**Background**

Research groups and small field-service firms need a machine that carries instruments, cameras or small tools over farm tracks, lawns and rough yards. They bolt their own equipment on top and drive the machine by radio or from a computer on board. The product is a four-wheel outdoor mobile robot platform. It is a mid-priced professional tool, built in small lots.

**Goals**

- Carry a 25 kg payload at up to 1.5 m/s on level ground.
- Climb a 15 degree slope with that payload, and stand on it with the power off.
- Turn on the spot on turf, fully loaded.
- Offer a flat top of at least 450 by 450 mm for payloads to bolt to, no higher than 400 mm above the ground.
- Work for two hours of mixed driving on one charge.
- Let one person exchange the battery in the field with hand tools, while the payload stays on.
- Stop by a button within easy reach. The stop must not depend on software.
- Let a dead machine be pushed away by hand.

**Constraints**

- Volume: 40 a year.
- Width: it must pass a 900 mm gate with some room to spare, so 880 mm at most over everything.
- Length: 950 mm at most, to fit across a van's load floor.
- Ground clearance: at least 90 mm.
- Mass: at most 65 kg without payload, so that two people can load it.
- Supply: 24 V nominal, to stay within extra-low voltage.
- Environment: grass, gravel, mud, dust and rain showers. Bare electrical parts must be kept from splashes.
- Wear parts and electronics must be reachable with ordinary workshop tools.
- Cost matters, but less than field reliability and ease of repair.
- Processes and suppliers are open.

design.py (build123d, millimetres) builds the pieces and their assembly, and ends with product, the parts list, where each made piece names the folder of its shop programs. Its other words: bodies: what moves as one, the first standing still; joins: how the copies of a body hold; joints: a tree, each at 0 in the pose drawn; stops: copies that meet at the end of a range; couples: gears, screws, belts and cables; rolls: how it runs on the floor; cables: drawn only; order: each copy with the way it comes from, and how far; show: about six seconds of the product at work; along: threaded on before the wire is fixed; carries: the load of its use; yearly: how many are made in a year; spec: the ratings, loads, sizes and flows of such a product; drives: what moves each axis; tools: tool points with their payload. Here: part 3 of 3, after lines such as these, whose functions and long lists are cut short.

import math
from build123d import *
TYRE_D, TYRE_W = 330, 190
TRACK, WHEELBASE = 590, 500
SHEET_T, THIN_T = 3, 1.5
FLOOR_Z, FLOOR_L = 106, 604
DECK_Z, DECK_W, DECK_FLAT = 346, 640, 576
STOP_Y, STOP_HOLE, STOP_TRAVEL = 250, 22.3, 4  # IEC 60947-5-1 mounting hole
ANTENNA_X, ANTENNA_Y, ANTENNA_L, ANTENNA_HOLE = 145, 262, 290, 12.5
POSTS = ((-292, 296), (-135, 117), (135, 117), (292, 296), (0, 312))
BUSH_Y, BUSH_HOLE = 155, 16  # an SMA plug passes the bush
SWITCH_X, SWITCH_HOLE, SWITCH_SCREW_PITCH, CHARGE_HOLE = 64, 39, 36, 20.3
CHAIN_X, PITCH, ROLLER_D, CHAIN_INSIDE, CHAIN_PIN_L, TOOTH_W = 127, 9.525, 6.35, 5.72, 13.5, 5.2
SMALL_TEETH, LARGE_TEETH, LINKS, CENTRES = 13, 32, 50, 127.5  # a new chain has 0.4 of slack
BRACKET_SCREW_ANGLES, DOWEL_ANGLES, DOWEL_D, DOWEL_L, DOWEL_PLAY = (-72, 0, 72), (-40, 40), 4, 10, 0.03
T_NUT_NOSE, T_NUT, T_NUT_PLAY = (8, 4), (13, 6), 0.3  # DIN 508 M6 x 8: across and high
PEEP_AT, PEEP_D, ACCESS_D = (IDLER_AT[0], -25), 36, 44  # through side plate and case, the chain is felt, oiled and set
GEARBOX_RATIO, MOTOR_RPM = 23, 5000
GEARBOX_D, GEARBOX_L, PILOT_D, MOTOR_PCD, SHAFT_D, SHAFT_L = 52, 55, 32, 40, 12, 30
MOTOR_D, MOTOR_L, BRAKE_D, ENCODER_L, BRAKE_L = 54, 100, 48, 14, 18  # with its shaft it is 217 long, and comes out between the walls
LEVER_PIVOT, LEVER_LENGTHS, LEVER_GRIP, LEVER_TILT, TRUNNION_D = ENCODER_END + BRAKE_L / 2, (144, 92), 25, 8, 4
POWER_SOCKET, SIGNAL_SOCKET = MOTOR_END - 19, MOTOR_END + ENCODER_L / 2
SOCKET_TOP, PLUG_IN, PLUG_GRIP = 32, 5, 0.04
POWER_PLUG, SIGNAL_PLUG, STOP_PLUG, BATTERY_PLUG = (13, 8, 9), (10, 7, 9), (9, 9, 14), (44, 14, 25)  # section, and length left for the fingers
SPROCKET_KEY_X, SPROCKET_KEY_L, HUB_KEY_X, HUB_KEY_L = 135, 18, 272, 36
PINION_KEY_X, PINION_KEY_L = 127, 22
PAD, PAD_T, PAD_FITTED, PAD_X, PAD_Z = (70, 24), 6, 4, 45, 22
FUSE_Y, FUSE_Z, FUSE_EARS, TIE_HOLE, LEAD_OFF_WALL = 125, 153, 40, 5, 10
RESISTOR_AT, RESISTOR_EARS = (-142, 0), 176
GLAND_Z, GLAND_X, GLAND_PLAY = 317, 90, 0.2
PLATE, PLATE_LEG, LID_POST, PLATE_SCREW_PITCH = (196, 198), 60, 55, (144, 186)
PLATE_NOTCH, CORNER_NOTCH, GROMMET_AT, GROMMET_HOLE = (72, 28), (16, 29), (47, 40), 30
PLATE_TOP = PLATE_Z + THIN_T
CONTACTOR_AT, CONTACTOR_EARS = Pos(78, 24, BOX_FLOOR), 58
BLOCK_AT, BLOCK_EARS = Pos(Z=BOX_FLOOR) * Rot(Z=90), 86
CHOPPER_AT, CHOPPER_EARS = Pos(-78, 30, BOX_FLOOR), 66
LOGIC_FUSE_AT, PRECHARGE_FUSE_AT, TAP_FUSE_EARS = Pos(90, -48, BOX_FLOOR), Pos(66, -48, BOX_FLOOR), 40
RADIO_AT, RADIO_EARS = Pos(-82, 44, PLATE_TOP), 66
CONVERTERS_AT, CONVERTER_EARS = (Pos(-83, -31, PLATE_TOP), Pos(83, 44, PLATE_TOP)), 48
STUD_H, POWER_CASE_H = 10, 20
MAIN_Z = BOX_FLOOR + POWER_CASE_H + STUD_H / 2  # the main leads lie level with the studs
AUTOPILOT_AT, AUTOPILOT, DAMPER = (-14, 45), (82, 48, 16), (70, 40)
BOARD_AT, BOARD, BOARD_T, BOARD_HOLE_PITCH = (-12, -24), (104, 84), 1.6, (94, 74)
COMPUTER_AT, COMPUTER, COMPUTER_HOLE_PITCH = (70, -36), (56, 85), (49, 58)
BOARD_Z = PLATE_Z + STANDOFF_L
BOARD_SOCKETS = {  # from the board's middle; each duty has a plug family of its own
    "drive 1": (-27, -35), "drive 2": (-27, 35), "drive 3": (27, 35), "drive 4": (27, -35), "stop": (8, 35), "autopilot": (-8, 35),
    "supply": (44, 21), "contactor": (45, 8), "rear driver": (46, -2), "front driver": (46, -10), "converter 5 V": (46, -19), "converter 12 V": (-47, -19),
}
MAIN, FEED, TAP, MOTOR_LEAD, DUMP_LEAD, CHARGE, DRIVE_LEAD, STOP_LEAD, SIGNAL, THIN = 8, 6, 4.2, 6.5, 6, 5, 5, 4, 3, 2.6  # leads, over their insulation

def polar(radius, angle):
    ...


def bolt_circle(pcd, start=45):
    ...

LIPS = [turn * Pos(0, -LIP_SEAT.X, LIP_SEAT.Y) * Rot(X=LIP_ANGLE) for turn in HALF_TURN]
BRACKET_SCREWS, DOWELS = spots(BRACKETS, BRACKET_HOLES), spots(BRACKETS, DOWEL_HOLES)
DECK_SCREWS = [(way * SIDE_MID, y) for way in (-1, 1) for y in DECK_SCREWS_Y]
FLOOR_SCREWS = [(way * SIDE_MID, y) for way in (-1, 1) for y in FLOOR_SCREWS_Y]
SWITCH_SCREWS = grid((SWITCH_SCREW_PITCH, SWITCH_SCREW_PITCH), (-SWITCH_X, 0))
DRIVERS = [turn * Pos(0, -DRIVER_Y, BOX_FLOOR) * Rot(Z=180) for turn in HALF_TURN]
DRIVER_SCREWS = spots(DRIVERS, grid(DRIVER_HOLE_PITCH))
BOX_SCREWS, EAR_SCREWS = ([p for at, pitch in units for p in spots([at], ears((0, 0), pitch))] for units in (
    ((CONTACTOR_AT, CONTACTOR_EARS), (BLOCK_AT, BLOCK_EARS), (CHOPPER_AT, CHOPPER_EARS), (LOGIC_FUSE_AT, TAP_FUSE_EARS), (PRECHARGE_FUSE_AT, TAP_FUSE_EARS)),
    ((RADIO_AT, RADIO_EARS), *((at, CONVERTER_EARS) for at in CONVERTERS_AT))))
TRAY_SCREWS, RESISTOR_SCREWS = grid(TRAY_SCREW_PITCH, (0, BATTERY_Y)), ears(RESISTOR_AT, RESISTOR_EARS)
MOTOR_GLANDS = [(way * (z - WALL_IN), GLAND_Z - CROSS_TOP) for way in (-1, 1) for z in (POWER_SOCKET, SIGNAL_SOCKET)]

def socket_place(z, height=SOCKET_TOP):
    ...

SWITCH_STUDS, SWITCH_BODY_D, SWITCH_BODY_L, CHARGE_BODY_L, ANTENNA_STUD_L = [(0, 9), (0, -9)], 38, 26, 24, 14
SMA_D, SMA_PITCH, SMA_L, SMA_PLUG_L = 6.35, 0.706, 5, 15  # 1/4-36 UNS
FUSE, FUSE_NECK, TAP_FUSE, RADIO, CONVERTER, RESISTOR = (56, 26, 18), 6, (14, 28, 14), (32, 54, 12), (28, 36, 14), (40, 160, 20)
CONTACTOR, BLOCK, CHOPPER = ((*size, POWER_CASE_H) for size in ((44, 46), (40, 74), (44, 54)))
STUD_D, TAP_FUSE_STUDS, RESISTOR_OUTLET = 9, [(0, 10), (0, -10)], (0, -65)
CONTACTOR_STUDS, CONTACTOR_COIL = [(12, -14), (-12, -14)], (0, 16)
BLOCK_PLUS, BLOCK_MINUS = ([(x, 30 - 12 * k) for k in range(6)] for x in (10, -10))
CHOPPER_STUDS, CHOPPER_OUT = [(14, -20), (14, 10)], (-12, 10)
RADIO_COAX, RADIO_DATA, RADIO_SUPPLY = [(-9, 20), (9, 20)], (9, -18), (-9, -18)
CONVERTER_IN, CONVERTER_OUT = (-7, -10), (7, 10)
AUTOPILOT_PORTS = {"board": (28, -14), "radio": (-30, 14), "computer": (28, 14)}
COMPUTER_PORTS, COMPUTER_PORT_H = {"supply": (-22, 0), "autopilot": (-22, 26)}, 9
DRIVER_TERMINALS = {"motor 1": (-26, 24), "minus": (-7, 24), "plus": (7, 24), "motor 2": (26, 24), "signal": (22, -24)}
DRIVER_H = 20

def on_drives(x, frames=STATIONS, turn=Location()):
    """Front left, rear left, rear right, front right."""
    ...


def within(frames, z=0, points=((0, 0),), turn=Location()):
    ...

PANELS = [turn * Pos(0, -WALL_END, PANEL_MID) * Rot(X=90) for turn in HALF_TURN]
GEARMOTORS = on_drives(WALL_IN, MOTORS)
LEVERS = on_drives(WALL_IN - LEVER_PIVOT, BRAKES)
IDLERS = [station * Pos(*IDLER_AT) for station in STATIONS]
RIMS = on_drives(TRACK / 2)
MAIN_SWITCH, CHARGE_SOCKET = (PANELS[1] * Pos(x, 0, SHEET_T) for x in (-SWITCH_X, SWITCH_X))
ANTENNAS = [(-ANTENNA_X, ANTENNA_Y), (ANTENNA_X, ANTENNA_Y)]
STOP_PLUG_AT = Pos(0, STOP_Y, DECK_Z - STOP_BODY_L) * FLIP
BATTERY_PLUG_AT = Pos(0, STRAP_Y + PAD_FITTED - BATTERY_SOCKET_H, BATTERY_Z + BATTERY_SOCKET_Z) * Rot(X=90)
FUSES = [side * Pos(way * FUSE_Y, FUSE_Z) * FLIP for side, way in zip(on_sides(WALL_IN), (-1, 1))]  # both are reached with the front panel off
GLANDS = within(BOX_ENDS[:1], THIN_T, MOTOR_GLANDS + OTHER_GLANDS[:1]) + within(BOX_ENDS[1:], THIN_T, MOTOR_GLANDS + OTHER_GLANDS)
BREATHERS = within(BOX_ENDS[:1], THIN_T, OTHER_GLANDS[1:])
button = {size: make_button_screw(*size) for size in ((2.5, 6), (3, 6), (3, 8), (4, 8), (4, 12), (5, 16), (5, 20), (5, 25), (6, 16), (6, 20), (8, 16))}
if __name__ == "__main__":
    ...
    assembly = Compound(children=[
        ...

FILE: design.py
        *[at * button[4, 12] for at in within(PANELS[1:], SHEET_T + 5, SWITCH_SCREWS)],  # Switch screw
    ])


# ---------------------------------------------------------------- product

BARE, DYED, POWDER, ORANGE, BLACK = "aluminium", "black anodised", "#b4bfc8 paint", "#e2560c paint", "#17181a paint"


def made(name, material, finish):
    return {name: {"folder": name.lower().replace(" ", "_"), "material": material, "finish": finish}}


def bought(what, *names, **more):
    return {name: {"bought": what, **more} for name in names}


def screws(size, *names, finish="zinc steel"):
    return bought(f"{size} with locking patch", *names, finish=finish)


def thread(d, pitch, start, end, male=False, at=(0, 0)):
    return {"male": male, "d": d, "pitch": pitch, "from": [*at, start], "to": [*at, end]}


DARK_ZINC = "black zinc steel"
SHEET, BAR = "aluminium 5052-H32", "aluminium 6061-T6"
GEARMOTOR = (f"planetary gearbox {GEARBOX_RATIO}:1 for 15 N m, 22 N m peak and 350 N radial, with DC motor 24 V 250 W {MOTOR_RPM} rpm IP54, winding thermistor, encoder 5 V, "
             "and spring-applied brake 0.4 N m 24 V 6 W with latching hand release")
TYRE = "chevron lug tyre 330 x 190 for a 152 rim, with inner tube and bent valve TR87"
TRACK_ROLLER = "track roller LR5001-2RS, a sealed ball bearing 12 x 30 x 12 with a thick hardened outer ring"
MOTOR_DRIVER = "two-channel motor driver 24 V 2 x 30 A, regenerative"
STOP = "emergency stop switch 22 mm IP67, 30 V 6 A, push-pull latching, normally closed, with socket"
ISOLATOR = "battery isolator switch 48 V 150 A IP66, with detents"

PIECES = {
    **made("Deck", SHEET, POWDER), **made("Floor", SHEET, BARE), **made("Side plate", BAR, BARE), **made("Inner wall", BAR, BARE),
    **made("Wall post", BAR, BARE), **made("Brow bar", BAR, BARE), **made("Cross member", BAR, BARE), **made("Panel post", BAR, BARE),
    **made("Front panel", SHEET, ORANGE), **made("Switch panel", SHEET, ORANGE),
    **made("Inner housing", BAR, DYED), **made("Outer housing", BAR, DYED), **made("Axle", "steel C45", "zinc steel"),
    **made("Axle sprocket", "aluminium 7075-T6", DYED), **made("Motor sprocket", "steel C45", "zinc steel"), **made("Pinion bracket", BAR, DYED),
    **made("Bearing spacer", "stainless steel 303", "stainless steel"), **made("Seal sleeve", "stainless steel 303", "stainless steel"),
    **made("Hub", BAR, DYED), **made("Hub washer", "stainless steel 303", "stainless steel"),
    **made("Inner rim", SHEET, BLACK), **made("Outer rim", SHEET, BLACK),
    **made("Idler post", "stainless steel 303", "stainless steel"), **made("Chain case", "PA12", "black plastic"),
    **made("Box body", SHEET, BARE), **made("Box end", SHEET, BARE), **made("Box lid", SHEET, BARE), **made("Lid gasket", "foam", "black rubber"),
    **made("Battery tray", SHEET, BARE), **made("Battery strap", BAR, BARE),
    **made("Battery pad", "foam", "black rubber"), **made("Damper", "foam", "black rubber"), **made("Electronics plate", SHEET, BARE),
    **made("Interface board", "FR4", "green plastic"),

    **bought(TYRE, "Tyre", material="rubber", finish="#1d1f26 rubber", grams=2200),
    **bought(TYRE, "Inner tube", material="rubber", finish="black rubber", grams=322),
    **bought(GEARMOTOR, "Gearbox", material="steel C45", finish="steel", grams=380, threads=[thread(5, 0.8, 0, -12, at=at) for at in bolt_circle(MOTOR_PCD)]),
    **bought(GEARMOTOR, "Gearbox output", material="steel C45", finish="steel", grams=220),
    **bought(GEARMOTOR, "Motor", material="steel DC01", finish="black paint", grams=560),
    **bought(GEARMOTOR, "Motor rotor", material="steel C45", finish="copper", grams=420),
    **bought(GEARMOTOR, "Brake", material="steel C45", finish="zinc steel", grams=170),
    **bought(GEARMOTOR, "Long release lever", "Short release lever", material="mild steel S235", finish="zinc steel"),
    **bought(GEARMOTOR, "Encoder", material="PA6", finish="black plastic", grams=30),
    **bought(f"roller chain ISO 606 06B-1, {LINKS} links, riveted endless, nickel plated", "Chain", material="steel C45", finish="steel", grams=195),
    **bought("BEARING 6004", "Bearing inner ring", "Bearing outer ring"), **bought("BEARING 6805", "Pinion bearing inner ring", "Pinion bearing outer ring"),
    **bought(TRACK_ROLLER, "Idler inner ring", "Idler", material="bearing steel 100Cr6", finish="steel"),
    **bought("T-slot nut DIN 508 M6 x 8", "Idler nut", material="steel C45", finish="zinc steel", threads=[thread(6, 1, T_NUT_NOSE[1], -T_NUT[1])]),
    **bought(f"push-in plug with pull tab for a {PEEP_D} mm hole", "Case plug", material="rubber NBR", finish="black rubber"),
    **bought("circlip DIN 471 20 x 1.2", "Shaft circlip", material="spring steel", finish="blackened steel"),
    **bought("circlip DIN 472 42 x 1.75", "Bore circlip", material="spring steel", finish="blackened steel", flexible=True),
    **bought("lip seal DIN 3760 25 x 47 x 7 NBR", "Lip seal", material="rubber NBR", finish="black rubber", grams=16),
    **bought(f"parallel key DIN 6885 A 6 x 6 x {SPROCKET_KEY_L}", "Sprocket key", material="steel C45", finish="steel"),
    **bought(f"parallel key DIN 6885 A 6 x 6 x {HUB_KEY_L}", "Hub key", material="steel C45", finish="steel"),
    **bought(f"parallel key DIN 6885 A 4 x 4 x {PINION_KEY_L}", "Gearbox key", material="steel C45", finish="steel"),

    **bought("lithium-ion battery 25.2 V 36 Ah IP65, 100 A peak, with handle, protection board and thermistor", "Battery", material="ABS", finish="#e9ebee plastic", grams=7000),
    **bought("single-board computer 5 V 10 W, 85 x 56", "Computer", material="FR4", finish="green plastic", grams=50),
    **bought("autopilot with attitude sensors 5 V 2 W", "Autopilot", material="ABS", finish="black plastic", grams=40),
    **bought("MIDI fuse 58 V 80 A in a sealed holder", "Main fuse", material="PA6", finish="black plastic", grams=55),
    **bought("blade fuse 32 V 15 A in a sealed holder", "Charge fuse", material="PA6", finish="black plastic", grams=35),
    **bought("blade fuse 32 V 7.5 A in its holder", "Logic fuse", material="PA6", finish="black plastic", grams=12),
    **bought("blade fuse 32 V 2 A in its holder", "Precharge fuse", material="PA6", finish="black plastic", grams=12),
    **bought("contactor 150 A, coil 24 V 6 W", "Contactor", material="PA6", finish="black plastic", grams=150),
    **bought("two-pole distribution block 150 A", "Distribution block", material="PA6", finish="grey plastic", grams=120),
    **bought("brake chopper 31 V 15 A, fed by the bus that it clamps", "Brake chopper", material="PA6", finish="black plastic", grams=70),
    **bought("aluminium-clad braking resistor 2.2 ohm IP65", "Dump resistor", material=BAR, finish="aluminium", grams=260),
    **bought("radio modem 900 MHz 12 V 4 W, two MMCX antenna ports", "Radio", material="ABS", finish="aluminium", grams=35),
    **bought("converter 24 V to 12 V 2 A", "Converter 12 V", material="ABS", finish="grey plastic", grams=35),
    **bought("converter 24 V to 5 V 5 A", "Converter 5 V", material="ABS", finish="grey plastic", grams=35),
    **bought(MOTOR_DRIVER, "Driver heat sink", material=BAR, finish="aluminium", grams=65),
    **bought(MOTOR_DRIVER, "Motor driver", material="FR4", finish="#1c6b4a plastic", grams=60),
    **bought(STOP, "Stop switch", material="zinc", finish="chrome", grams=45, threads=[thread(22, 1, 0, -18, male=True)]),
    **bought(STOP, "Stop button", material="PA6", finish="#c8241a plastic", grams=25),
    **bought("panel nut M22 x 1", "Stop switch nut", material="brass C360", finish="chrome", threads=[thread(22, 1, 0, 6)]),
    **bought("whip antenna 900 MHz, M12 stud mount with SMA socket", "Antenna", material="ABS", finish="black plastic", grams=55,
             threads=[thread(12, 1, 0, -ANTENNA_STUD_L, male=True), thread(SMA_D, SMA_PITCH, -ANTENNA_STUD_L, -ANTENNA_STUD_L - SMA_L, male=True)]),
    **bought("SMA plug", "Antenna plug", material="brass C360", finish="brass", threads=[thread(SMA_D, SMA_PITCH, 0, SMA_L + 1)]),
    **bought("ISO4035 M12x1", "Antenna nut"),
    **bought(ISOLATOR, "Main switch", material="PA6", finish="black plastic", grams=110),
    **bought(ISOLATOR, "Switch knob", material="PA6", finish="#c8241a plastic", grams=12),
    **bought("charge socket 3-pole female 30 V 10 A IP67, M20, potted", "Charge socket", material="zinc", finish="chrome", grams=25, threads=[thread(20, 1, 0, -14, male=True)]),
    **bought("panel nut M20 x 1", "Charge socket nut", material="brass C360", finish="chrome", threads=[thread(20, 1, 0, 4)]),
    **bought("terminal boot for the isolator switch", "Switch boot", material="rubber EPDM", finish="red rubber"),
    **bought("sealed keyed battery plug 120 A", "Battery plug", material="PA6", finish="yellow plastic", grams=45),
    **bought("sealed keyed plug 2-pole 30 A", "Motor plug", material="PA6", finish="yellow plastic", grams=3),
    **bought("sealed keyed plug 7-pole 3 A", "Signal plug", material="PA6", finish="white plastic", grams=2),
    **bought("sealed keyed plug 2-pole 6 A", "Stop plug", material="PA6", finish="yellow plastic", grams=3),
    **bought(f"grommet for a {GROMMET_HOLE} mm hole", "Plate grommet", material="rubber", finish="black rubber"),
    **bought(f"push-in cable bush for a {BUSH_HOLE} mm hole", "Coax bush", material="rubber", finish="black rubber"),
    **bought(f"push-mount cable tie for a {TIE_HOLE} mm hole", "Main lead tie", "Charge lead tie", material="PA6", finish="black plastic"),
    **bought("GLAND M12", "Gland", finish="grey plastic"), **bought("GLAND M16", "Main gland", finish="grey plastic"),
    **bought("membrane breather M12 x 1.5 IP67", "Breather", material="PA6", finish="grey plastic", threads=[thread(12, 1.5, 0, -8, male=True)]),
    **bought("gland lock nut M12 x 1.5", "Gland nut", material="PA6", finish="grey plastic", threads=[thread(12, 1.5, 0, 5)]),
    **bought("gland lock nut M16 x 1.5", "Main gland nut", material="PA6", finish="grey plastic", threads=[thread(16, 1.5, 0, 5)]),
    **bought(f"hexagon spacer M4 x {PLATE_LEG}, male and female", "Plate leg", material=BAR, finish=BARE, threads=[thread(4, 0.7, 0, -8, male=True), thread(4, 0.7, PLATE_LEG, PLATE_LEG - 8)]),
    **bought(f"hexagon spacer M4 x {LID_POST}, male and female", "Lid post", material=BAR, finish=BARE, threads=[thread(4, 0.7, 0, -8, male=True), thread(4, 0.7, LID_POST, LID_POST - 8)]),

    **bought("ISO7089 M6", "Deck washer", finish=DARK_ZINC), **bought("ISO7089 M8", "Brow washer", finish=DARK_ZINC),
    **screws("ISO7380 M6x16", "Deck screw", "Panel screw", finish=DARK_ZINC), **screws("ISO7380 M8x16", "Brow screw", finish=DARK_ZINC),
    **screws("ISO7380 M2.5x6", "Computer screw"), **screws("ISO7380 M3x6", "Board screw"), **screws("ISO7380 M3x8", "Driver screw", "Small brow screw"),
    **screws("ISO7380 M4x8", "Tray screw", "Resistor screw", "Fuse screw", "Box screw", "Unit screw", "Lid screw"),
    **screws("ISO7380 M4x12", "Switch screw", "Case screw", "Bracket screw"), **screws("ISO7380 M5x25", "Brow bar screw"),
    **screws("ISO7380 M5x16", "Floor screw", "Cross member screw", "Panel post screw", "Inner housing screw", "Gearbox screw", "Strap screw"),
    **screws("ISO7380 M6x16", "Inner post screw"), **screws("ISO7380 M6x20", "Outer post screw"),
    **screws("ISO7380 M5x20", "Outer housing screw"), **screws("ISO4762 M6x30", "Idler screw"),
    **screws("ISO4762 M8x25", "Hub screw"), **screws("ISO4017 M10x20", "Wheel bolt"), **bought(f"ISO2338 {DOWEL_D}x{DOWEL_L}", "Bracket dowel"),
    **bought("ISO4762 M6x16", "Rim screw", finish="zinc steel"), **bought("ISO7040 M6", "Rim nut"),
    **bought("ISO7089 M4", "Case washer"), **bought("NYLON M4", "Lid washer"), **bought("ISO7089 M10", "Wheel washer"),
    **bought("heavy washer DIN 7349 M6", "Idler washer", material="mild steel S235", finish="zinc steel"),
    **bought("CLINCH M3", "Driver nut"), **bought("CLINCH M4", "Floor nut", "Box nut", "Plate nut", "Switch nut"),
    **bought("STANDOFF M3x10", "Board standoff"), **bought("STANDOFF M2.5x10", "Computer standoff"),
}

DRIVES = ["front left", "rear left", "rear right", "front right"]


def copies(name, count):
    return [f"{name}-{n + 1}" for n in range(count)]


def share(name, k, each=1):
    """The copies of a piece that belong to the side or drive numbered k from 0."""
    return copies(name, (k + 1) * each)[k * each:]


def xyz(vector):
    return [round(v, 3) for v in vector]


def wheel_body(k):
    ones = ("Axle", "Bearing inner ring", "Shaft circlip", "Sprocket key", "Axle sprocket", "Bearing spacer", "Seal sleeve",
            "Hub key", "Hub", "Hub washer", "Hub screw", "Inner rim", "Outer rim", "Tyre", "Inner tube")
    fours = ("Rim screw", "Rim nut", "Wheel washer", "Wheel bolt")
    return [c for name in ones for c in share(name, k)] + share("Bearing inner ring", k + 4) + [c for name in fours for c in share(name, k, 4)]


def lever(k):
    return f"{('Long', 'Short')[k % 2]} release lever-{k // 2 + 1}"


BODIES, JOINTS, COUPLES, WHEEL_DRIVES = {"hull": ["Floor-1"]}, [], [], []
WHEEL_SPEED = round(MOTOR_RPM * 6 / GEARBOX_RATIO * SMALL_TEETH / LARGE_TEETH)  # 1.5 m/s

for k, drive in enumerate(DRIVES):
    n = k + 1
    BODIES[f"{drive} wheel"] = wheel_body(k)
    BODIES[f"{drive} pinion"] = [f"{name}-{n}" for name in ("Gearbox output", "Gearbox key", "Motor sprocket", "Pinion bearing inner ring")]
    BODIES[f"{drive} rotor"] = [f"Motor rotor-{n}"]
    BODIES[f"{drive} idler"] = [f"Idler-{n}"]
    BODIES[f"{drive} release"] = [lever(k)]
    for part, frame in (("wheel", on_drives(CHAIN_X)[k]), ("pinion", GEARMOTORS[k]), ("rotor", GEARMOTORS[k] * Pos(Z=-MOTOR_L)), ("idler", on_drives(CHAIN_X, IDLERS)[k])):
        JOINTS.append({"name": f"{drive} {part}", "type": "hinge", "on": "hull", "moves": f"{drive} {part}", "at": xyz(frame.position), "axis": [1, 0, 0]})
    # Pushed toward the robot's middle plane, the lever frees the brake and latches; a switch in the thermistor's lead then bars the drives
    JOINTS.append({"name": f"{drive} release", "type": "hinge", "on": "hull", "moves": f"{drive} release", "at": xyz(LEVERS[k].position),
                   "axis": xyz(-LEVERS[k].y_axis.direction), "range": [0, LEVER_TILT], "holds_by": [f"Brake-{n}", lever(k)]})
    COUPLES += [{"follows": f"{drive} pinion", "drive": f"{drive} wheel", "between": [f"Motor sprocket-{n}", f"Axle sprocket-{n}"], "belt": f"Chain-{n}", "ratio": LARGE_TEETH / SMALL_TEETH},
                {"follows": f"{drive} rotor", "drive": f"{drive} pinion", "ratio": GEARBOX_RATIO, "between": [f"Motor rotor-{n}", f"Gearbox output-{n}"], "unit": True}]
    WHEEL_DRIVES.append({"joint": f"{drive} wheel", "by": [f"Motor-{n}", f"Motor rotor-{n}"], "rated": 20, "peak": 40, "speed": WHEEL_SPEED, "brake": True})

BODIES["stop button"], BODIES["switch knob"] = ["Stop button-1"], ["Switch knob-1"]
JOINTS += [
    {"name": "stop", "type": "slide", "on": "hull", "moves": "stop button", "at": [0, STOP_Y, DECK_Z], "axis": [0, 0, -1], "range": [0, STOP_TRAVEL],
     "holds_by": ["Stop switch-1", "Stop button-1"]},
    {"name": "main switch", "type": "hinge", "on": "hull", "moves": "switch knob", "at": xyz(MAIN_SWITCH.position), "axis": [0, 1, 0], "range": [0, 90],
     "holds_by": ["Main switch-1", "Switch knob-1"]},
]

CLINCHED = (("Floor nut", len(TRAY_SCREWS + RESISTOR_SCREWS), "Floor-1"), ("Switch nut", 4, "Switch panel-1"), ("Box nut", len(BOX_SCREWS), "Box body-1"),
            ("Driver nut", len(DRIVER_SCREWS), "Box body-1"), ("Plate nut", len(EAR_SCREWS), "Electronics plate-1"),
            ("Board standoff", 4, "Electronics plate-1"), ("Computer standoff", 4, "Electronics plate-1"))
WALL_TIES, WALL_BUSHES = (copies("Main lead tie", 2), copies("Charge lead tie", 2)), (["Coax bush-1"], ["Coax bush-2", "Coax bush-3"])
JOINS = [
    *[[f"Bearing inner ring-{n + 4 * row}", f"Axle-{n}", "press"] for n in range(1, 5) for row in (0, 1)],
    *[[f"{a}-{n}", f"{b}-{n}", "press"] for n in range(1, 5)
      for a, b in (("Pinion bearing inner ring", "Motor sprocket"), ("Lip seal", "Outer housing"), ("Sprocket key", "Axle"), ("Hub key", "Axle"), ("Gearbox key", "Gearbox output"),
                   ("Case plug", "Chain case"), ("Motor plug", "Motor"), ("Signal plug", "Encoder"))],
    *[[dowel, f"Inner wall-{side + 1}", "press"] for side in range(2) for dowel in share("Bracket dowel", side, len(DOWELS))],
    *[[part, f"Inner wall-{side + 1}", how] for parts, how in ((WALL_TIES, "snap"), (WALL_BUSHES, "press")) for side in range(2) for part in parts[side]],
    ["Battery plug-1", "Battery-1", "press"], ["Stop plug-1", "Stop switch-1", "press"], ["Switch boot-1", "Main switch-1", "press"],
    *[[f"{half} rim-{n}", f"Tyre-{n}", "press"] for n in range(1, 5) for half in ("Inner", "Outer")],  # each bead is stretched over its seat
    *[[end, "Box body-1", "weld"] for end in copies("Box end", 2)],  # TIG, tight all along the corner
    *[[nut, sheet, "press"] for name, count, sheet in CLINCHED for nut in copies(name, count)],
    # self-adhesive foam
    ["Battery pad-1", "Battery tray-1", "glue"], ["Battery pad-2", "Battery tray-1", "glue"], ["Battery pad-3", "Battery strap-1", "glue"],
    ["Damper-1", "Electronics plate-1", "glue"], ["Autopilot-1", "Damper-1", "glue"], ["Lid gasket-1", "Box lid-1", "glue"],
]


# Electrics
#   Battery, 21 to 29.4 V, 100 A peak: battery plug > 80 A fuse > main switch > contactor > distribution block, all 16 mm2.
#   Drive bus, 50 A a driver: block > front and rear driver, 10 mm2 thin-wall; each channel > one motor, 2 x 2.5 mm2, limited to 25 A.
#   Brake chopper, 10 mm2 on the block, behind the contactor: over 31 V it switches the dump resistor on, 430 W at most and 200 W for good,
#       so the bus is clamped when the contactor or the pack's protection board opens. Coming down 15 degrees returns 140 W.
#   Logic, 5 A: the contactor's line stud > 7.5 A fuse beside it > 1.5 mm2 > the interface board's 5 A fuse; it returns to the block's minus bar.
#   Stop loop, 2 A: board > stop button > the board's precharge resistor and its 24 V converter, which alone feeds the contactor coil and the four
#       brake coils, 1.25 A. The board switches their low sides; the button alone opens the contactor and sets the brakes.
#   Precharge: board > 2 A fuse > the contactor's load stud beside it.
#   5 V, 0.5 A from the board's regulator: its controller, four encoders and the autopilot. A serial lead commands each driver.
#   One seven-core lead to each gearmotor: brake coil, encoder and thermistor. The controller lowers a hot motor's current, and stops it at 120 C.
#   12 V, 2 A converter: radio, with a coaxial lead to each antenna.  5 V, 5 A converter: computer.
#   Charge socket, 10 A > 15 A fuse > the battery plug's charge poles > the pack's protection board.
#   The three leads to the deck end in plugs, and their loops let it lift 200 mm.
#   The loops at the battery plug let it lift over the battery, which slides out under it.
BEND = 3.4  # bend radius in cable diameters
RED, DARK, GREY = "red rubber", "black rubber", "grey rubber"


def cable(d, finish, *corners):
    """Straight between its corners, and bent round each."""
    points = [Vector(corner) for corner in corners]
    ways = [(b - a).normalized() for a, b in zip(points, points[1:])]
    through = [(points[0], ways[0])]
    for corner, before, after in zip(points[1:], ways, ways[1:]):
        reach = BEND * d * math.tan(math.radians(before.get_angle(after) / 2))
        through += [(corner - before * reach, before), (corner + after * reach, after)]
    through.append((points[-1], ways[-1]))
    return {"d": d, "finish": finish, "through": [["hull", xyz(point), xyz(way)] for point, way in through]}


def rise(terminal, lane):
    return terminal, Vector(terminal.X, terminal.Y, lane)


def lead(d, finish, start, end, lane, *via):
    """Up from one terminal, level at the height of its lane, and down onto the other."""
    return cable(d, finish, *rise(start, lane), *[(x, y, lane) for x, y in via], *rise(end, lane)[::-1])


def stud(at, case, point):
    return (at * Pos(*point, case[2] + STUD_H)).position


def lug(top, heading):
    """Where a lead leaves a stud sideways."""
    return top + polar(STUD_D / 2, heading) - Vector(0, 0, STUD_H / 2)


def on_board(name, pole=0):
    return Vector(*BOARD_AT, BOARD_Z + BOARD_T) + Vector(*BOARD_SOCKETS[name]) + Vector(0, 3.96 * pole)


def on_driver(k, name):
    return (DRIVERS[k] * Pos(*DRIVER_TERMINALS[name], DRIVER_H)).position


def on_battery(x):
    return (BATTERY_PLUG_AT * Pos(x, 0, BATTERY_PLUG[2])).position


def on_fuse(side, way):
    """way: -1 for its front neck, 1 for its rear one."""
    return (FUSES[side] * Pos(Z=LEAD_OFF_WALL)).position + Vector(0, way * (FUSE[0] / 2 + FUSE_NECK))


def on_autopilot(name):
    return Vector(*AUTOPILOT_AT, PLATE_TOP + PAD_T + AUTOPILOT[2]) + Vector(*AUTOPILOT_PORTS[name])


def on_computer(name):
    return Vector(*COMPUTER_AT, BOARD_Z + BOARD_T + COMPUTER_PORT_H) + Vector(*COMPUTER_PORTS[name])


def from_motor(d, n, z, plug, inside, end):
    """From its plug up to the row of glands, through the one in line with it as far as y = inside, and down onto its terminal."""
    frame = GEARMOTORS[n - 1] * socket_place(z, SOCKET_TOP + plug[2])
    start, way = frame.position, frame.z_axis.direction
    via = [(start.X, math.copysign(inside, start.Y), GLAND_Z)] if inside else []
    return cable(d, GREY if inside else DARK, start, start + way * ((GLAND_Z - start.Z) / way.Z), *via, *rise(end, GLAND_Z)[::-1])


def u_turn(d, finish, start, y, end, *onward):
    return cable(d, finish, start, (start.X, y, start.Z), (end.X, y, end.Z), end, *onward)


def to_rear_panel(d, finish, side, end):
    """From a fuse along the wall, and inward behind the battery."""
    start = on_fuse(side, 1)
    return cable(d, finish, start, (start.X, 180, start.Z), (end.X, 232, end.Z), end)


def through_plate(d, finish, start, low, place, high, end, *via):
    """From the box's floor along a lane under the plate, up through the grommet, and along a lane above it to the board."""
    x, y, _ = Vector(GROMMET_AT) + Vector(place)
    return cable(d, finish, *rise(start, low), *[(*point, low) for point in via], (x, y, low), (x, y, high), *rise(end, high)[::-1])


def coax(antenna, port, *via):
    """A loop in the chain bay, then through the wall's bush and the box's outer gland."""
    x, y = antenna
    loop = [(ANTENNA_X, y, 300), (159, y - 13, 300), (159, 70, 300), (134, 70, GLAND_Z), (134, BUSH_Y, GLAND_Z), (GLAND_X, BUSH_Y, GLAND_Z), (GLAND_X, 84, GLAND_Z)]
    return cable(SIGNAL, DARK, (x, y, DECK_Z - ANTENNA_STUD_L - SMA_PLUG_L), *[(math.copysign(p[0], x), *p[1:]) for p in loop], *via, stud(RADIO_AT, RADIO, port))


PLUS, MINUS, (LINE, LOAD), (CHOPPER_PLUS, CHOPPER_MINUS), (LOGIC_IN, LOGIC_OUT), (PRECHARGE_IN, PRECHARGE_OUT) = (
    [stud(at, case, point) for point in points] for at, case, points in (
        (BLOCK_AT, BLOCK, BLOCK_PLUS), (BLOCK_AT, BLOCK, BLOCK_MINUS), (CONTACTOR_AT, CONTACTOR, CONTACTOR_STUDS), (CHOPPER_AT, CHOPPER, CHOPPER_STUDS),
        (LOGIC_FUSE_AT, TAP_FUSE, TAP_FUSE_STUDS), (PRECHARGE_FUSE_AT, TAP_FUSE, TAP_FUSE_STUDS)))
SWITCH_OUT, SWITCH_IN = ((MAIN_SWITCH * Pos(*point, -SWITCH_BODY_L - STUD_H)).position for point in SWITCH_STUDS)
STOP_TERMINAL = (STOP_PLUG_AT * Pos(Z=STOP_PLUG[2])).position
RESISTOR_TERMINAL = stud(Pos(*RESISTOR_AT, FLOOR_Z), RESISTOR, RESISTOR_OUTLET)
LEFT_PORT, RIGHT_PORT = (stud(RADIO_AT, RADIO, port) for port in RADIO_COAX)
FEED_LANE, BATTERY_LOOP_Y = 268, -215
CABLES = [
    u_turn(MAIN, RED, on_battery(14), BATTERY_LOOP_Y, on_fuse(0, -1)),
    to_rear_panel(MAIN, RED, 0, SWITCH_IN),
    cable(MAIN, RED, SWITCH_OUT, (SWITCH_X, 236, SWITCH_OUT.Z), (GLAND_X, 180, MAIN_Z), lug(LINE, 90)),
    cable(MAIN, RED, lug(LOAD, 180), lug(PLUS[5], 0)),
    u_turn(MAIN, DARK, on_battery(0), -190, Vector(-GLAND_X, MINUS[0].Y, MAIN_Z), lug(MINUS[0], 180)),
    u_turn(CHARGE, GREY, on_battery(-14), BATTERY_LOOP_Y, on_fuse(1, -1)),
    to_rear_panel(CHARGE, GREY, 1, (CHARGE_SOCKET * Pos(Z=-CHARGE_BODY_L)).position),
    lead(FEED, RED, PLUS[2], on_driver(0, "plus"), FEED_LANE),
    lead(FEED, DARK, MINUS[3], on_driver(0, "minus"), FEED_LANE),
    lead(FEED, RED, PLUS[3], on_driver(1, "plus"), FEED_LANE),
    lead(FEED, DARK, MINUS[1], on_driver(1, "minus"), FEED_LANE),
    cable(FEED, RED, lug(PLUS[0], 180), lug(CHOPPER_PLUS, 0)),
    lead(FEED, DARK, MINUS[0], CHOPPER_MINUS, FEED_LANE),
    cable(DUMP_LEAD, DARK, *rise(RESISTOR_TERMINAL, GLAND_Z), (RESISTOR_TERMINAL.X, -BUSH_Y, GLAND_Z), (-GLAND_X, -BUSH_Y, GLAND_Z), (-GLAND_X, -80, GLAND_Z), (-GLAND_X, -80, FEED_LANE),
          *rise(stud(CHOPPER_AT, CHOPPER, CHOPPER_OUT), FEED_LANE)[::-1]),
    *[from_motor(MOTOR_LEAD, n, POWER_SOCKET, POWER_PLUG, None, on_driver(k, f"motor {channel}")) for n, k, channel in ((1, 0, 2), (2, 1, 1), (3, 1, 2), (4, 0, 1))],
    *[from_motor(DRIVE_LEAD, n, SIGNAL_SOCKET, SIGNAL_PLUG, 92, on_board(f"drive {n}")) for n in range(1, 5)],
    cable(STOP_LEAD, "yellow rubber", *rise(STOP_TERMINAL, 240), (22, 282, 240), (22, 282, 324), (22, 205, 324), (0, 170, GLAND_Z), (0, 84, GLAND_Z), *rise(on_board("stop"), GLAND_Z)[::-1]),
    lead(TAP, RED, LINE, LOGIC_IN, 262),
    lead(TAP, RED, LOAD, PRECHARGE_IN, 262),
    through_plate(THIN, RED, LOGIC_OUT, 267, (0, -8), 298, on_board("supply", 1)),
    through_plate(THIN, DARK, MINUS[5], 258, (-7, -4), 302, on_board("supply")),
    through_plate(THIN, RED, PRECHARGE_OUT, 267, (-4, -8), 306, on_board("supply", -1)),
    through_plate(SIGNAL, GREY, stud(CONTACTOR_AT, CONTACTOR, CONTACTOR_COIL), 258, (7, -3), 310, on_board("contactor")),
    through_plate(SIGNAL, GREY, on_driver(1, "signal"), 254, (-4, 7), 314, on_board("rear driver")),
    through_plate(SIGNAL, GREY, on_driver(0, "signal"), 252, (5, 6), 319, on_board("front driver"), (50, -31)),
    lead(SIGNAL, RED, on_board("converter 12 V"), stud(CONVERTERS_AT[0], CONVERTER, CONVERTER_IN), 313),
    lead(SIGNAL, RED, on_board("converter 5 V"), stud(CONVERTERS_AT[1], CONVERTER, CONVERTER_IN), 313),
    lead(SIGNAL, RED, stud(CONVERTERS_AT[0], CONVERTER, CONVERTER_OUT), stud(RADIO_AT, RADIO, RADIO_SUPPLY), 313),
    lead(SIGNAL, RED, stud(CONVERTERS_AT[1], CONVERTER, CONVERTER_OUT), on_computer("supply"), 317),
    lead(SIGNAL, GREY, on_autopilot("board"), on_board("autopilot"), 311),
    lead(SIGNAL, GREY, on_autopilot("radio"), stud(RADIO_AT, RADIO, RADIO_DATA), 311),
    lead(SIGNAL, GREY, on_autopilot("computer"), on_computer("autopilot"), 324),
    coax(ANTENNAS[0], RADIO_COAX[0], rise(LEFT_PORT, GLAND_Z)[1]),
    coax(ANTENNAS[1], RADIO_COAX[1], (84, RIGHT_PORT.Y + 4, 328), rise(RIGHT_PORT, 328)[1]),
]

ABOVE, BELOW = (0, 0, 1), (0, 0, -1)


def put(names, way=None, travel=30):
    step = {"put": [names] if isinstance(names, str) else names}
    return {**step, "from": xyz(way), "travel": travel} if way is not None else step


def group(name, *steps):
    return {"group": name, "steps": list(steps)}


def outward(side):
    return Vector(1 - 2 * side, 0, 0)


def bearing(n, name="Bearing"):
    return [f"{name} inner ring-{n}", f"{name} outer ring-{n}"]


def inner_wall_group(side):
    out, steps = outward(side), []
    for k in (2 * side, 2 * side + 1):
        steps += [put(share("Idler nut", k), -out, 10), put(share("Idler post", k), out), put(share("Idler inner ring", k) + share("Idler", k), out),
                  put(share("Idler washer", k), out), put(share("Idler screw", k), out, 40),
                  put([f"{name}-{k + 1}" for name in ("Gearbox", "Gearbox output", "Motor", "Motor rotor", "Encoder", "Brake")] + [lever(k)], -out, 45),
                  put(share("Gearbox key", k), RIMS[k].x_axis.direction, 10), put(share("Gearbox screw", k, 4), out)]
    return group(f"inner wall {side + 1}", put(share("Inner wall", side)), put(share("Bracket dowel", side, len(DOWELS)), out, 15),
                 put(share("Inner housing", side, 2), -out), put(share("Inner housing screw", side, 8), out),
                 put(share("Wall post", side, len(POSTS)), out), put(share("Inner post screw", side, len(POSTS)), -out),
                 put(share("Panel post", side, 2), -out), put(share("Panel post screw", side, 4), out),
                 put(("Main fuse-1", "Charge fuse-1")[side], -out), put(share("Fuse screw", side, 2), -out),
                 put(WALL_TIES[side], -out, 15), put(WALL_BUSHES[side], out, 15), *steps)


def axle_steps(k):
    """The axle is built up on the bench. It stands on its own end while each bearing is pressed on by the inner ring, and every later fit slides."""
    out, n = outward(k // 2), k + 1
    return [group(f"outer housing {n}", put(f"Outer housing-{n}"), put(bearing(n + 4), out), put(f"Bore circlip-{n}", out, 20)),
            group(f"axle {n}", put(f"Axle-{n}"), put(bearing(n), -out), {"put": [f"Shaft circlip-{n}"], "in_place": "opened"},  # by pliers
                  put(f"Sprocket key-{n}", RIMS[k].x_axis.direction, 10), put(f"Axle sprocket-{n}", out, 180), put(f"Bearing spacer-{n}", out, 160),
                  put(f"@outer housing {n}", out, 145), put(f"Lip seal-{n}", out, 115)),
            group(f"pinion {n}", put(f"Motor sprocket-{n}"), put(bearing(n, "Pinion bearing"), out, 15)),
            put([f"@axle {n}", f"@pinion {n}"], out, 90),
            {"put": [f"Chain-{n}"], "in_place": "threaded"},
            put(f"Pinion bracket-{n}", out, 40), put(share("Bracket screw", k, 3), out, 40),
            put(f"Chain case-{n}", out, 190), put(share("Case washer", k, 3), out, 40), put(share("Case screw", k, 3), out, 50)]


def side_plate_steps(side):
    out = outward(side)
    return [put(share("Side plate", side), out, 150), put(share("Outer post screw", side, len(POSTS)), out), put(share("Outer housing screw", side, 8), out),
            put(share("Case plug", side, 2), out, 45)]


def wheel_steps(k):
    out, n = outward(k // 2), k + 1
    return [put(f"Seal sleeve-{n}", out, 125), put(f"Hub key-{n}", RIMS[k].x_axis.direction, 10), put(f"Hub-{n}", out, 60), put(f"Hub washer-{n}", out), put(f"Hub screw-{n}", out),
            group(f"wheel {n}", put(f"Inner rim-{n}"), put([f"Tyre-{n}", f"Inner tube-{n}"], out, 110), put(f"Outer rim-{n}", out, 110),
                  put(share("Rim screw", k, 4), out, 110), put(share("Rim nut", k, 4), -out, 110)),
            put(f"@wheel {n}", out, 200), put(share("Wheel washer", k, 4), out, 110), put(share("Wheel bolt", k, 4), out, 125)]


FRONT, REAR = (0, -1, 0), (0, 1, 0)


def box_group():
    """It is welded and anodised before anything is fitted to it."""
    glands, nuts, front = copies("Gland", len(GLANDS)), copies("Gland nut", len(GLANDS + BREATHERS)), len(MOTOR_GLANDS) + 1
    return group("box", put("Box body-1"), put("Box end-1", FRONT), put("Box end-2", REAR),
                 put(copies("Box nut", len(BOX_SCREWS)) + copies("Driver nut", len(DRIVER_SCREWS)), BELOW, 10),
                 put(glands[:front] + copies("Breather", 2) + ["Main gland-1"], FRONT, 15), put(nuts[:front] + nuts[len(glands):] + ["Main gland nut-1"], REAR, 10),
                 put(glands[front:] + ["Main gland-2"], REAR, 15), put(nuts[front:len(glands)] + ["Main gland nut-2"], FRONT, 10),
                 *[put(share("Driver heat sink", k) + share("Motor driver", k), ABOVE, 120) for k in range(2)], put(copies("Driver screw", len(DRIVER_SCREWS)), ABOVE),
                 put(["Contactor-1", "Distribution block-1", "Brake chopper-1", "Logic fuse-1", "Precharge fuse-1"], ABOVE, 120), put(copies("Box screw", len(BOX_SCREWS)), ABOVE))


ORDER = [
    inner_wall_group(0), inner_wall_group(1),
    put("@inner wall 1"), put(copies("Cross member", 2), ABOVE, 140), put(share("Cross member screw", 0, 4), outward(0)),
    put("@inner wall 2", outward(1), 220), put(share("Cross member screw", 1, 4), outward(1)),
    *[step for k in range(4) for step in axle_steps(k)],
    *side_plate_steps(0), *side_plate_steps(1),
    *[put(share("Brow bar", k), LIPS[k].z_axis.direction) for k in range(2)], *[put(share("Brow bar screw", side, 4), outward(side)) for side in range(2)],
    group("floor", put("Floor-1"), put(copies("Floor nut", len(TRAY_SCREWS + RESISTOR_SCREWS)), BELOW, 10), put(["Battery tray-1", "Dump resistor-1"], ABOVE),
          put(copies("Tray screw", 4) + copies("Resistor screw", 2), ABOVE), put(copies("Battery pad", 2), FRONT, 15)),
    put("@floor", BELOW, 45), put(copies("Floor screw", len(FLOOR_SCREWS)), BELOW),
    box_group(), put("@box", ABOVE, 135), put(copies("Plate leg", 4), ABOVE, 120),
    group("electronics", put("Electronics plate-1"), put(copies("Plate nut", len(EAR_SCREWS)), BELOW, 10), put(copies("Board standoff", 4) + copies("Computer standoff", 4), BELOW, 15),
          put("Plate grommet-1", ABOVE, 10), put(["Radio-1", "Converter 12 V-1", "Converter 5 V-1"], ABOVE), put(copies("Unit screw", len(EAR_SCREWS)), ABOVE),
          put(["Interface board-1", "Computer-1", "Damper-1"], ABOVE), put(copies("Board screw", 4) + copies("Computer screw", 4), ABOVE), put("Autopilot-1", ABOVE)),
    put("@electronics", ABOVE, 80), put(copies("Lid post", 4), ABOVE, 70),
    *[put([f"Motor plug-{k + 1}", f"Signal plug-{k + 1}"], GEARMOTORS[k].y_axis.direction, 15) for k in range(4)],
    group("lid", put("Box lid-1"), put("Lid gasket-1", BELOW, 10)), put("@lid", ABOVE), put(copies("Lid washer", 4), ABOVE), put(copies("Lid screw", 4), ABOVE),
    group("switch panel", put("Switch panel-1"), put(copies("Switch nut", 4), FRONT, 10), put(["Main switch-1", "Switch knob-1"], REAR, 45), put(copies("Switch screw", 4), REAR),
          put("Switch boot-1", FRONT), put("Charge socket-1", REAR), put("Charge socket nut-1", FRONT)),
    put("@switch panel", REAR, 110), put(share("Panel screw", 1, 4), REAR),
    group("deck", put("Deck-1"), put(["Stop switch-1", "Stop button-1"], ABOVE, 50), put("Stop switch nut-1", BELOW, 45), put(copies("Antenna", 2), ABOVE), put(copies("Antenna nut", 2), BELOW),
          put(["Stop plug-1", *copies("Antenna plug", 2)], BELOW, 15)),
    put("@deck", ABOVE, 80), put(copies("Deck washer", len(DECK_SCREWS)), ABOVE), put(copies("Deck screw", len(DECK_SCREWS)), ABOVE),
    *[put(share(name, k, 2), LIPS[k].z_axis.direction) for k in range(2) for name in ("Brow washer", "Brow screw", "Small brow screw")],
    *[step for k in range(4) for step in wheel_steps(k)],
    put("Battery-1", FRONT, 570), group("strap", put("Battery strap-1"), put("Battery pad-3", REAR, 10)), {"put": ["@strap"], "path": [[0, 0, 4], [0, -280, 0]]}, put("Strap screw-1", FRONT),
    put("Battery plug-1", FRONT), put("Front panel-1", FRONT, 80), put(share("Panel screw", 0, 4), FRONT),
]

PAYLOAD_KG = 25
WHEELS = [f"{drive} wheel" for drive in DRIVES]

product = {
    "name": "Four-wheel skid-steer field platform",
    "yearly": 40,
    "pieces": PIECES,
    "bodies": BODIES,
    "joins": JOINS,
    "joints": JOINTS,
    "stops": [{"joint": "stop", "at": at, "between": ["Stop button-1", "Stop switch-1"]} for at in (0, STOP_TRAVEL)],
    "couples": COUPLES,
    "drives": WHEEL_DRIVES,
    "rolls": {"along": list(FRONT), "wheels": [[wheel, f"Tyre-{k + 1}"] for k, wheel in enumerate(WHEELS)]},
    "tools": [{"on": "Deck-1", "at": [0, 0, DECK_Z], "payload_kg": PAYLOAD_KG}],
    "carries": [{"on": ["Deck-1"], "newtons": 10 * PAYLOAD_KG}],
    "cables": CABLES,
    "order": ORDER,
    # The hull is open at both ends, so no sealing grade is given for it; every bare board and stud lies in the closed box
    "show": [{"move": {"main switch": 90}, "seconds": 0.5}, {"move": {"roll": 1200}, "seconds": 2.5}, {"move": {"roll": 0}, "seconds": 2.5},
             {"move": {"stop": STOP_TRAVEL}, "seconds": 0.5}],
    "spec": {"size": [TRACK + TYRE_W, WHEELBASE + TYRE_D, DECK_Z + ANTENNA_L], "volts": 24, "watts": 1280,  # drawn from the battery at rated torque
             "grams": 50000},
}
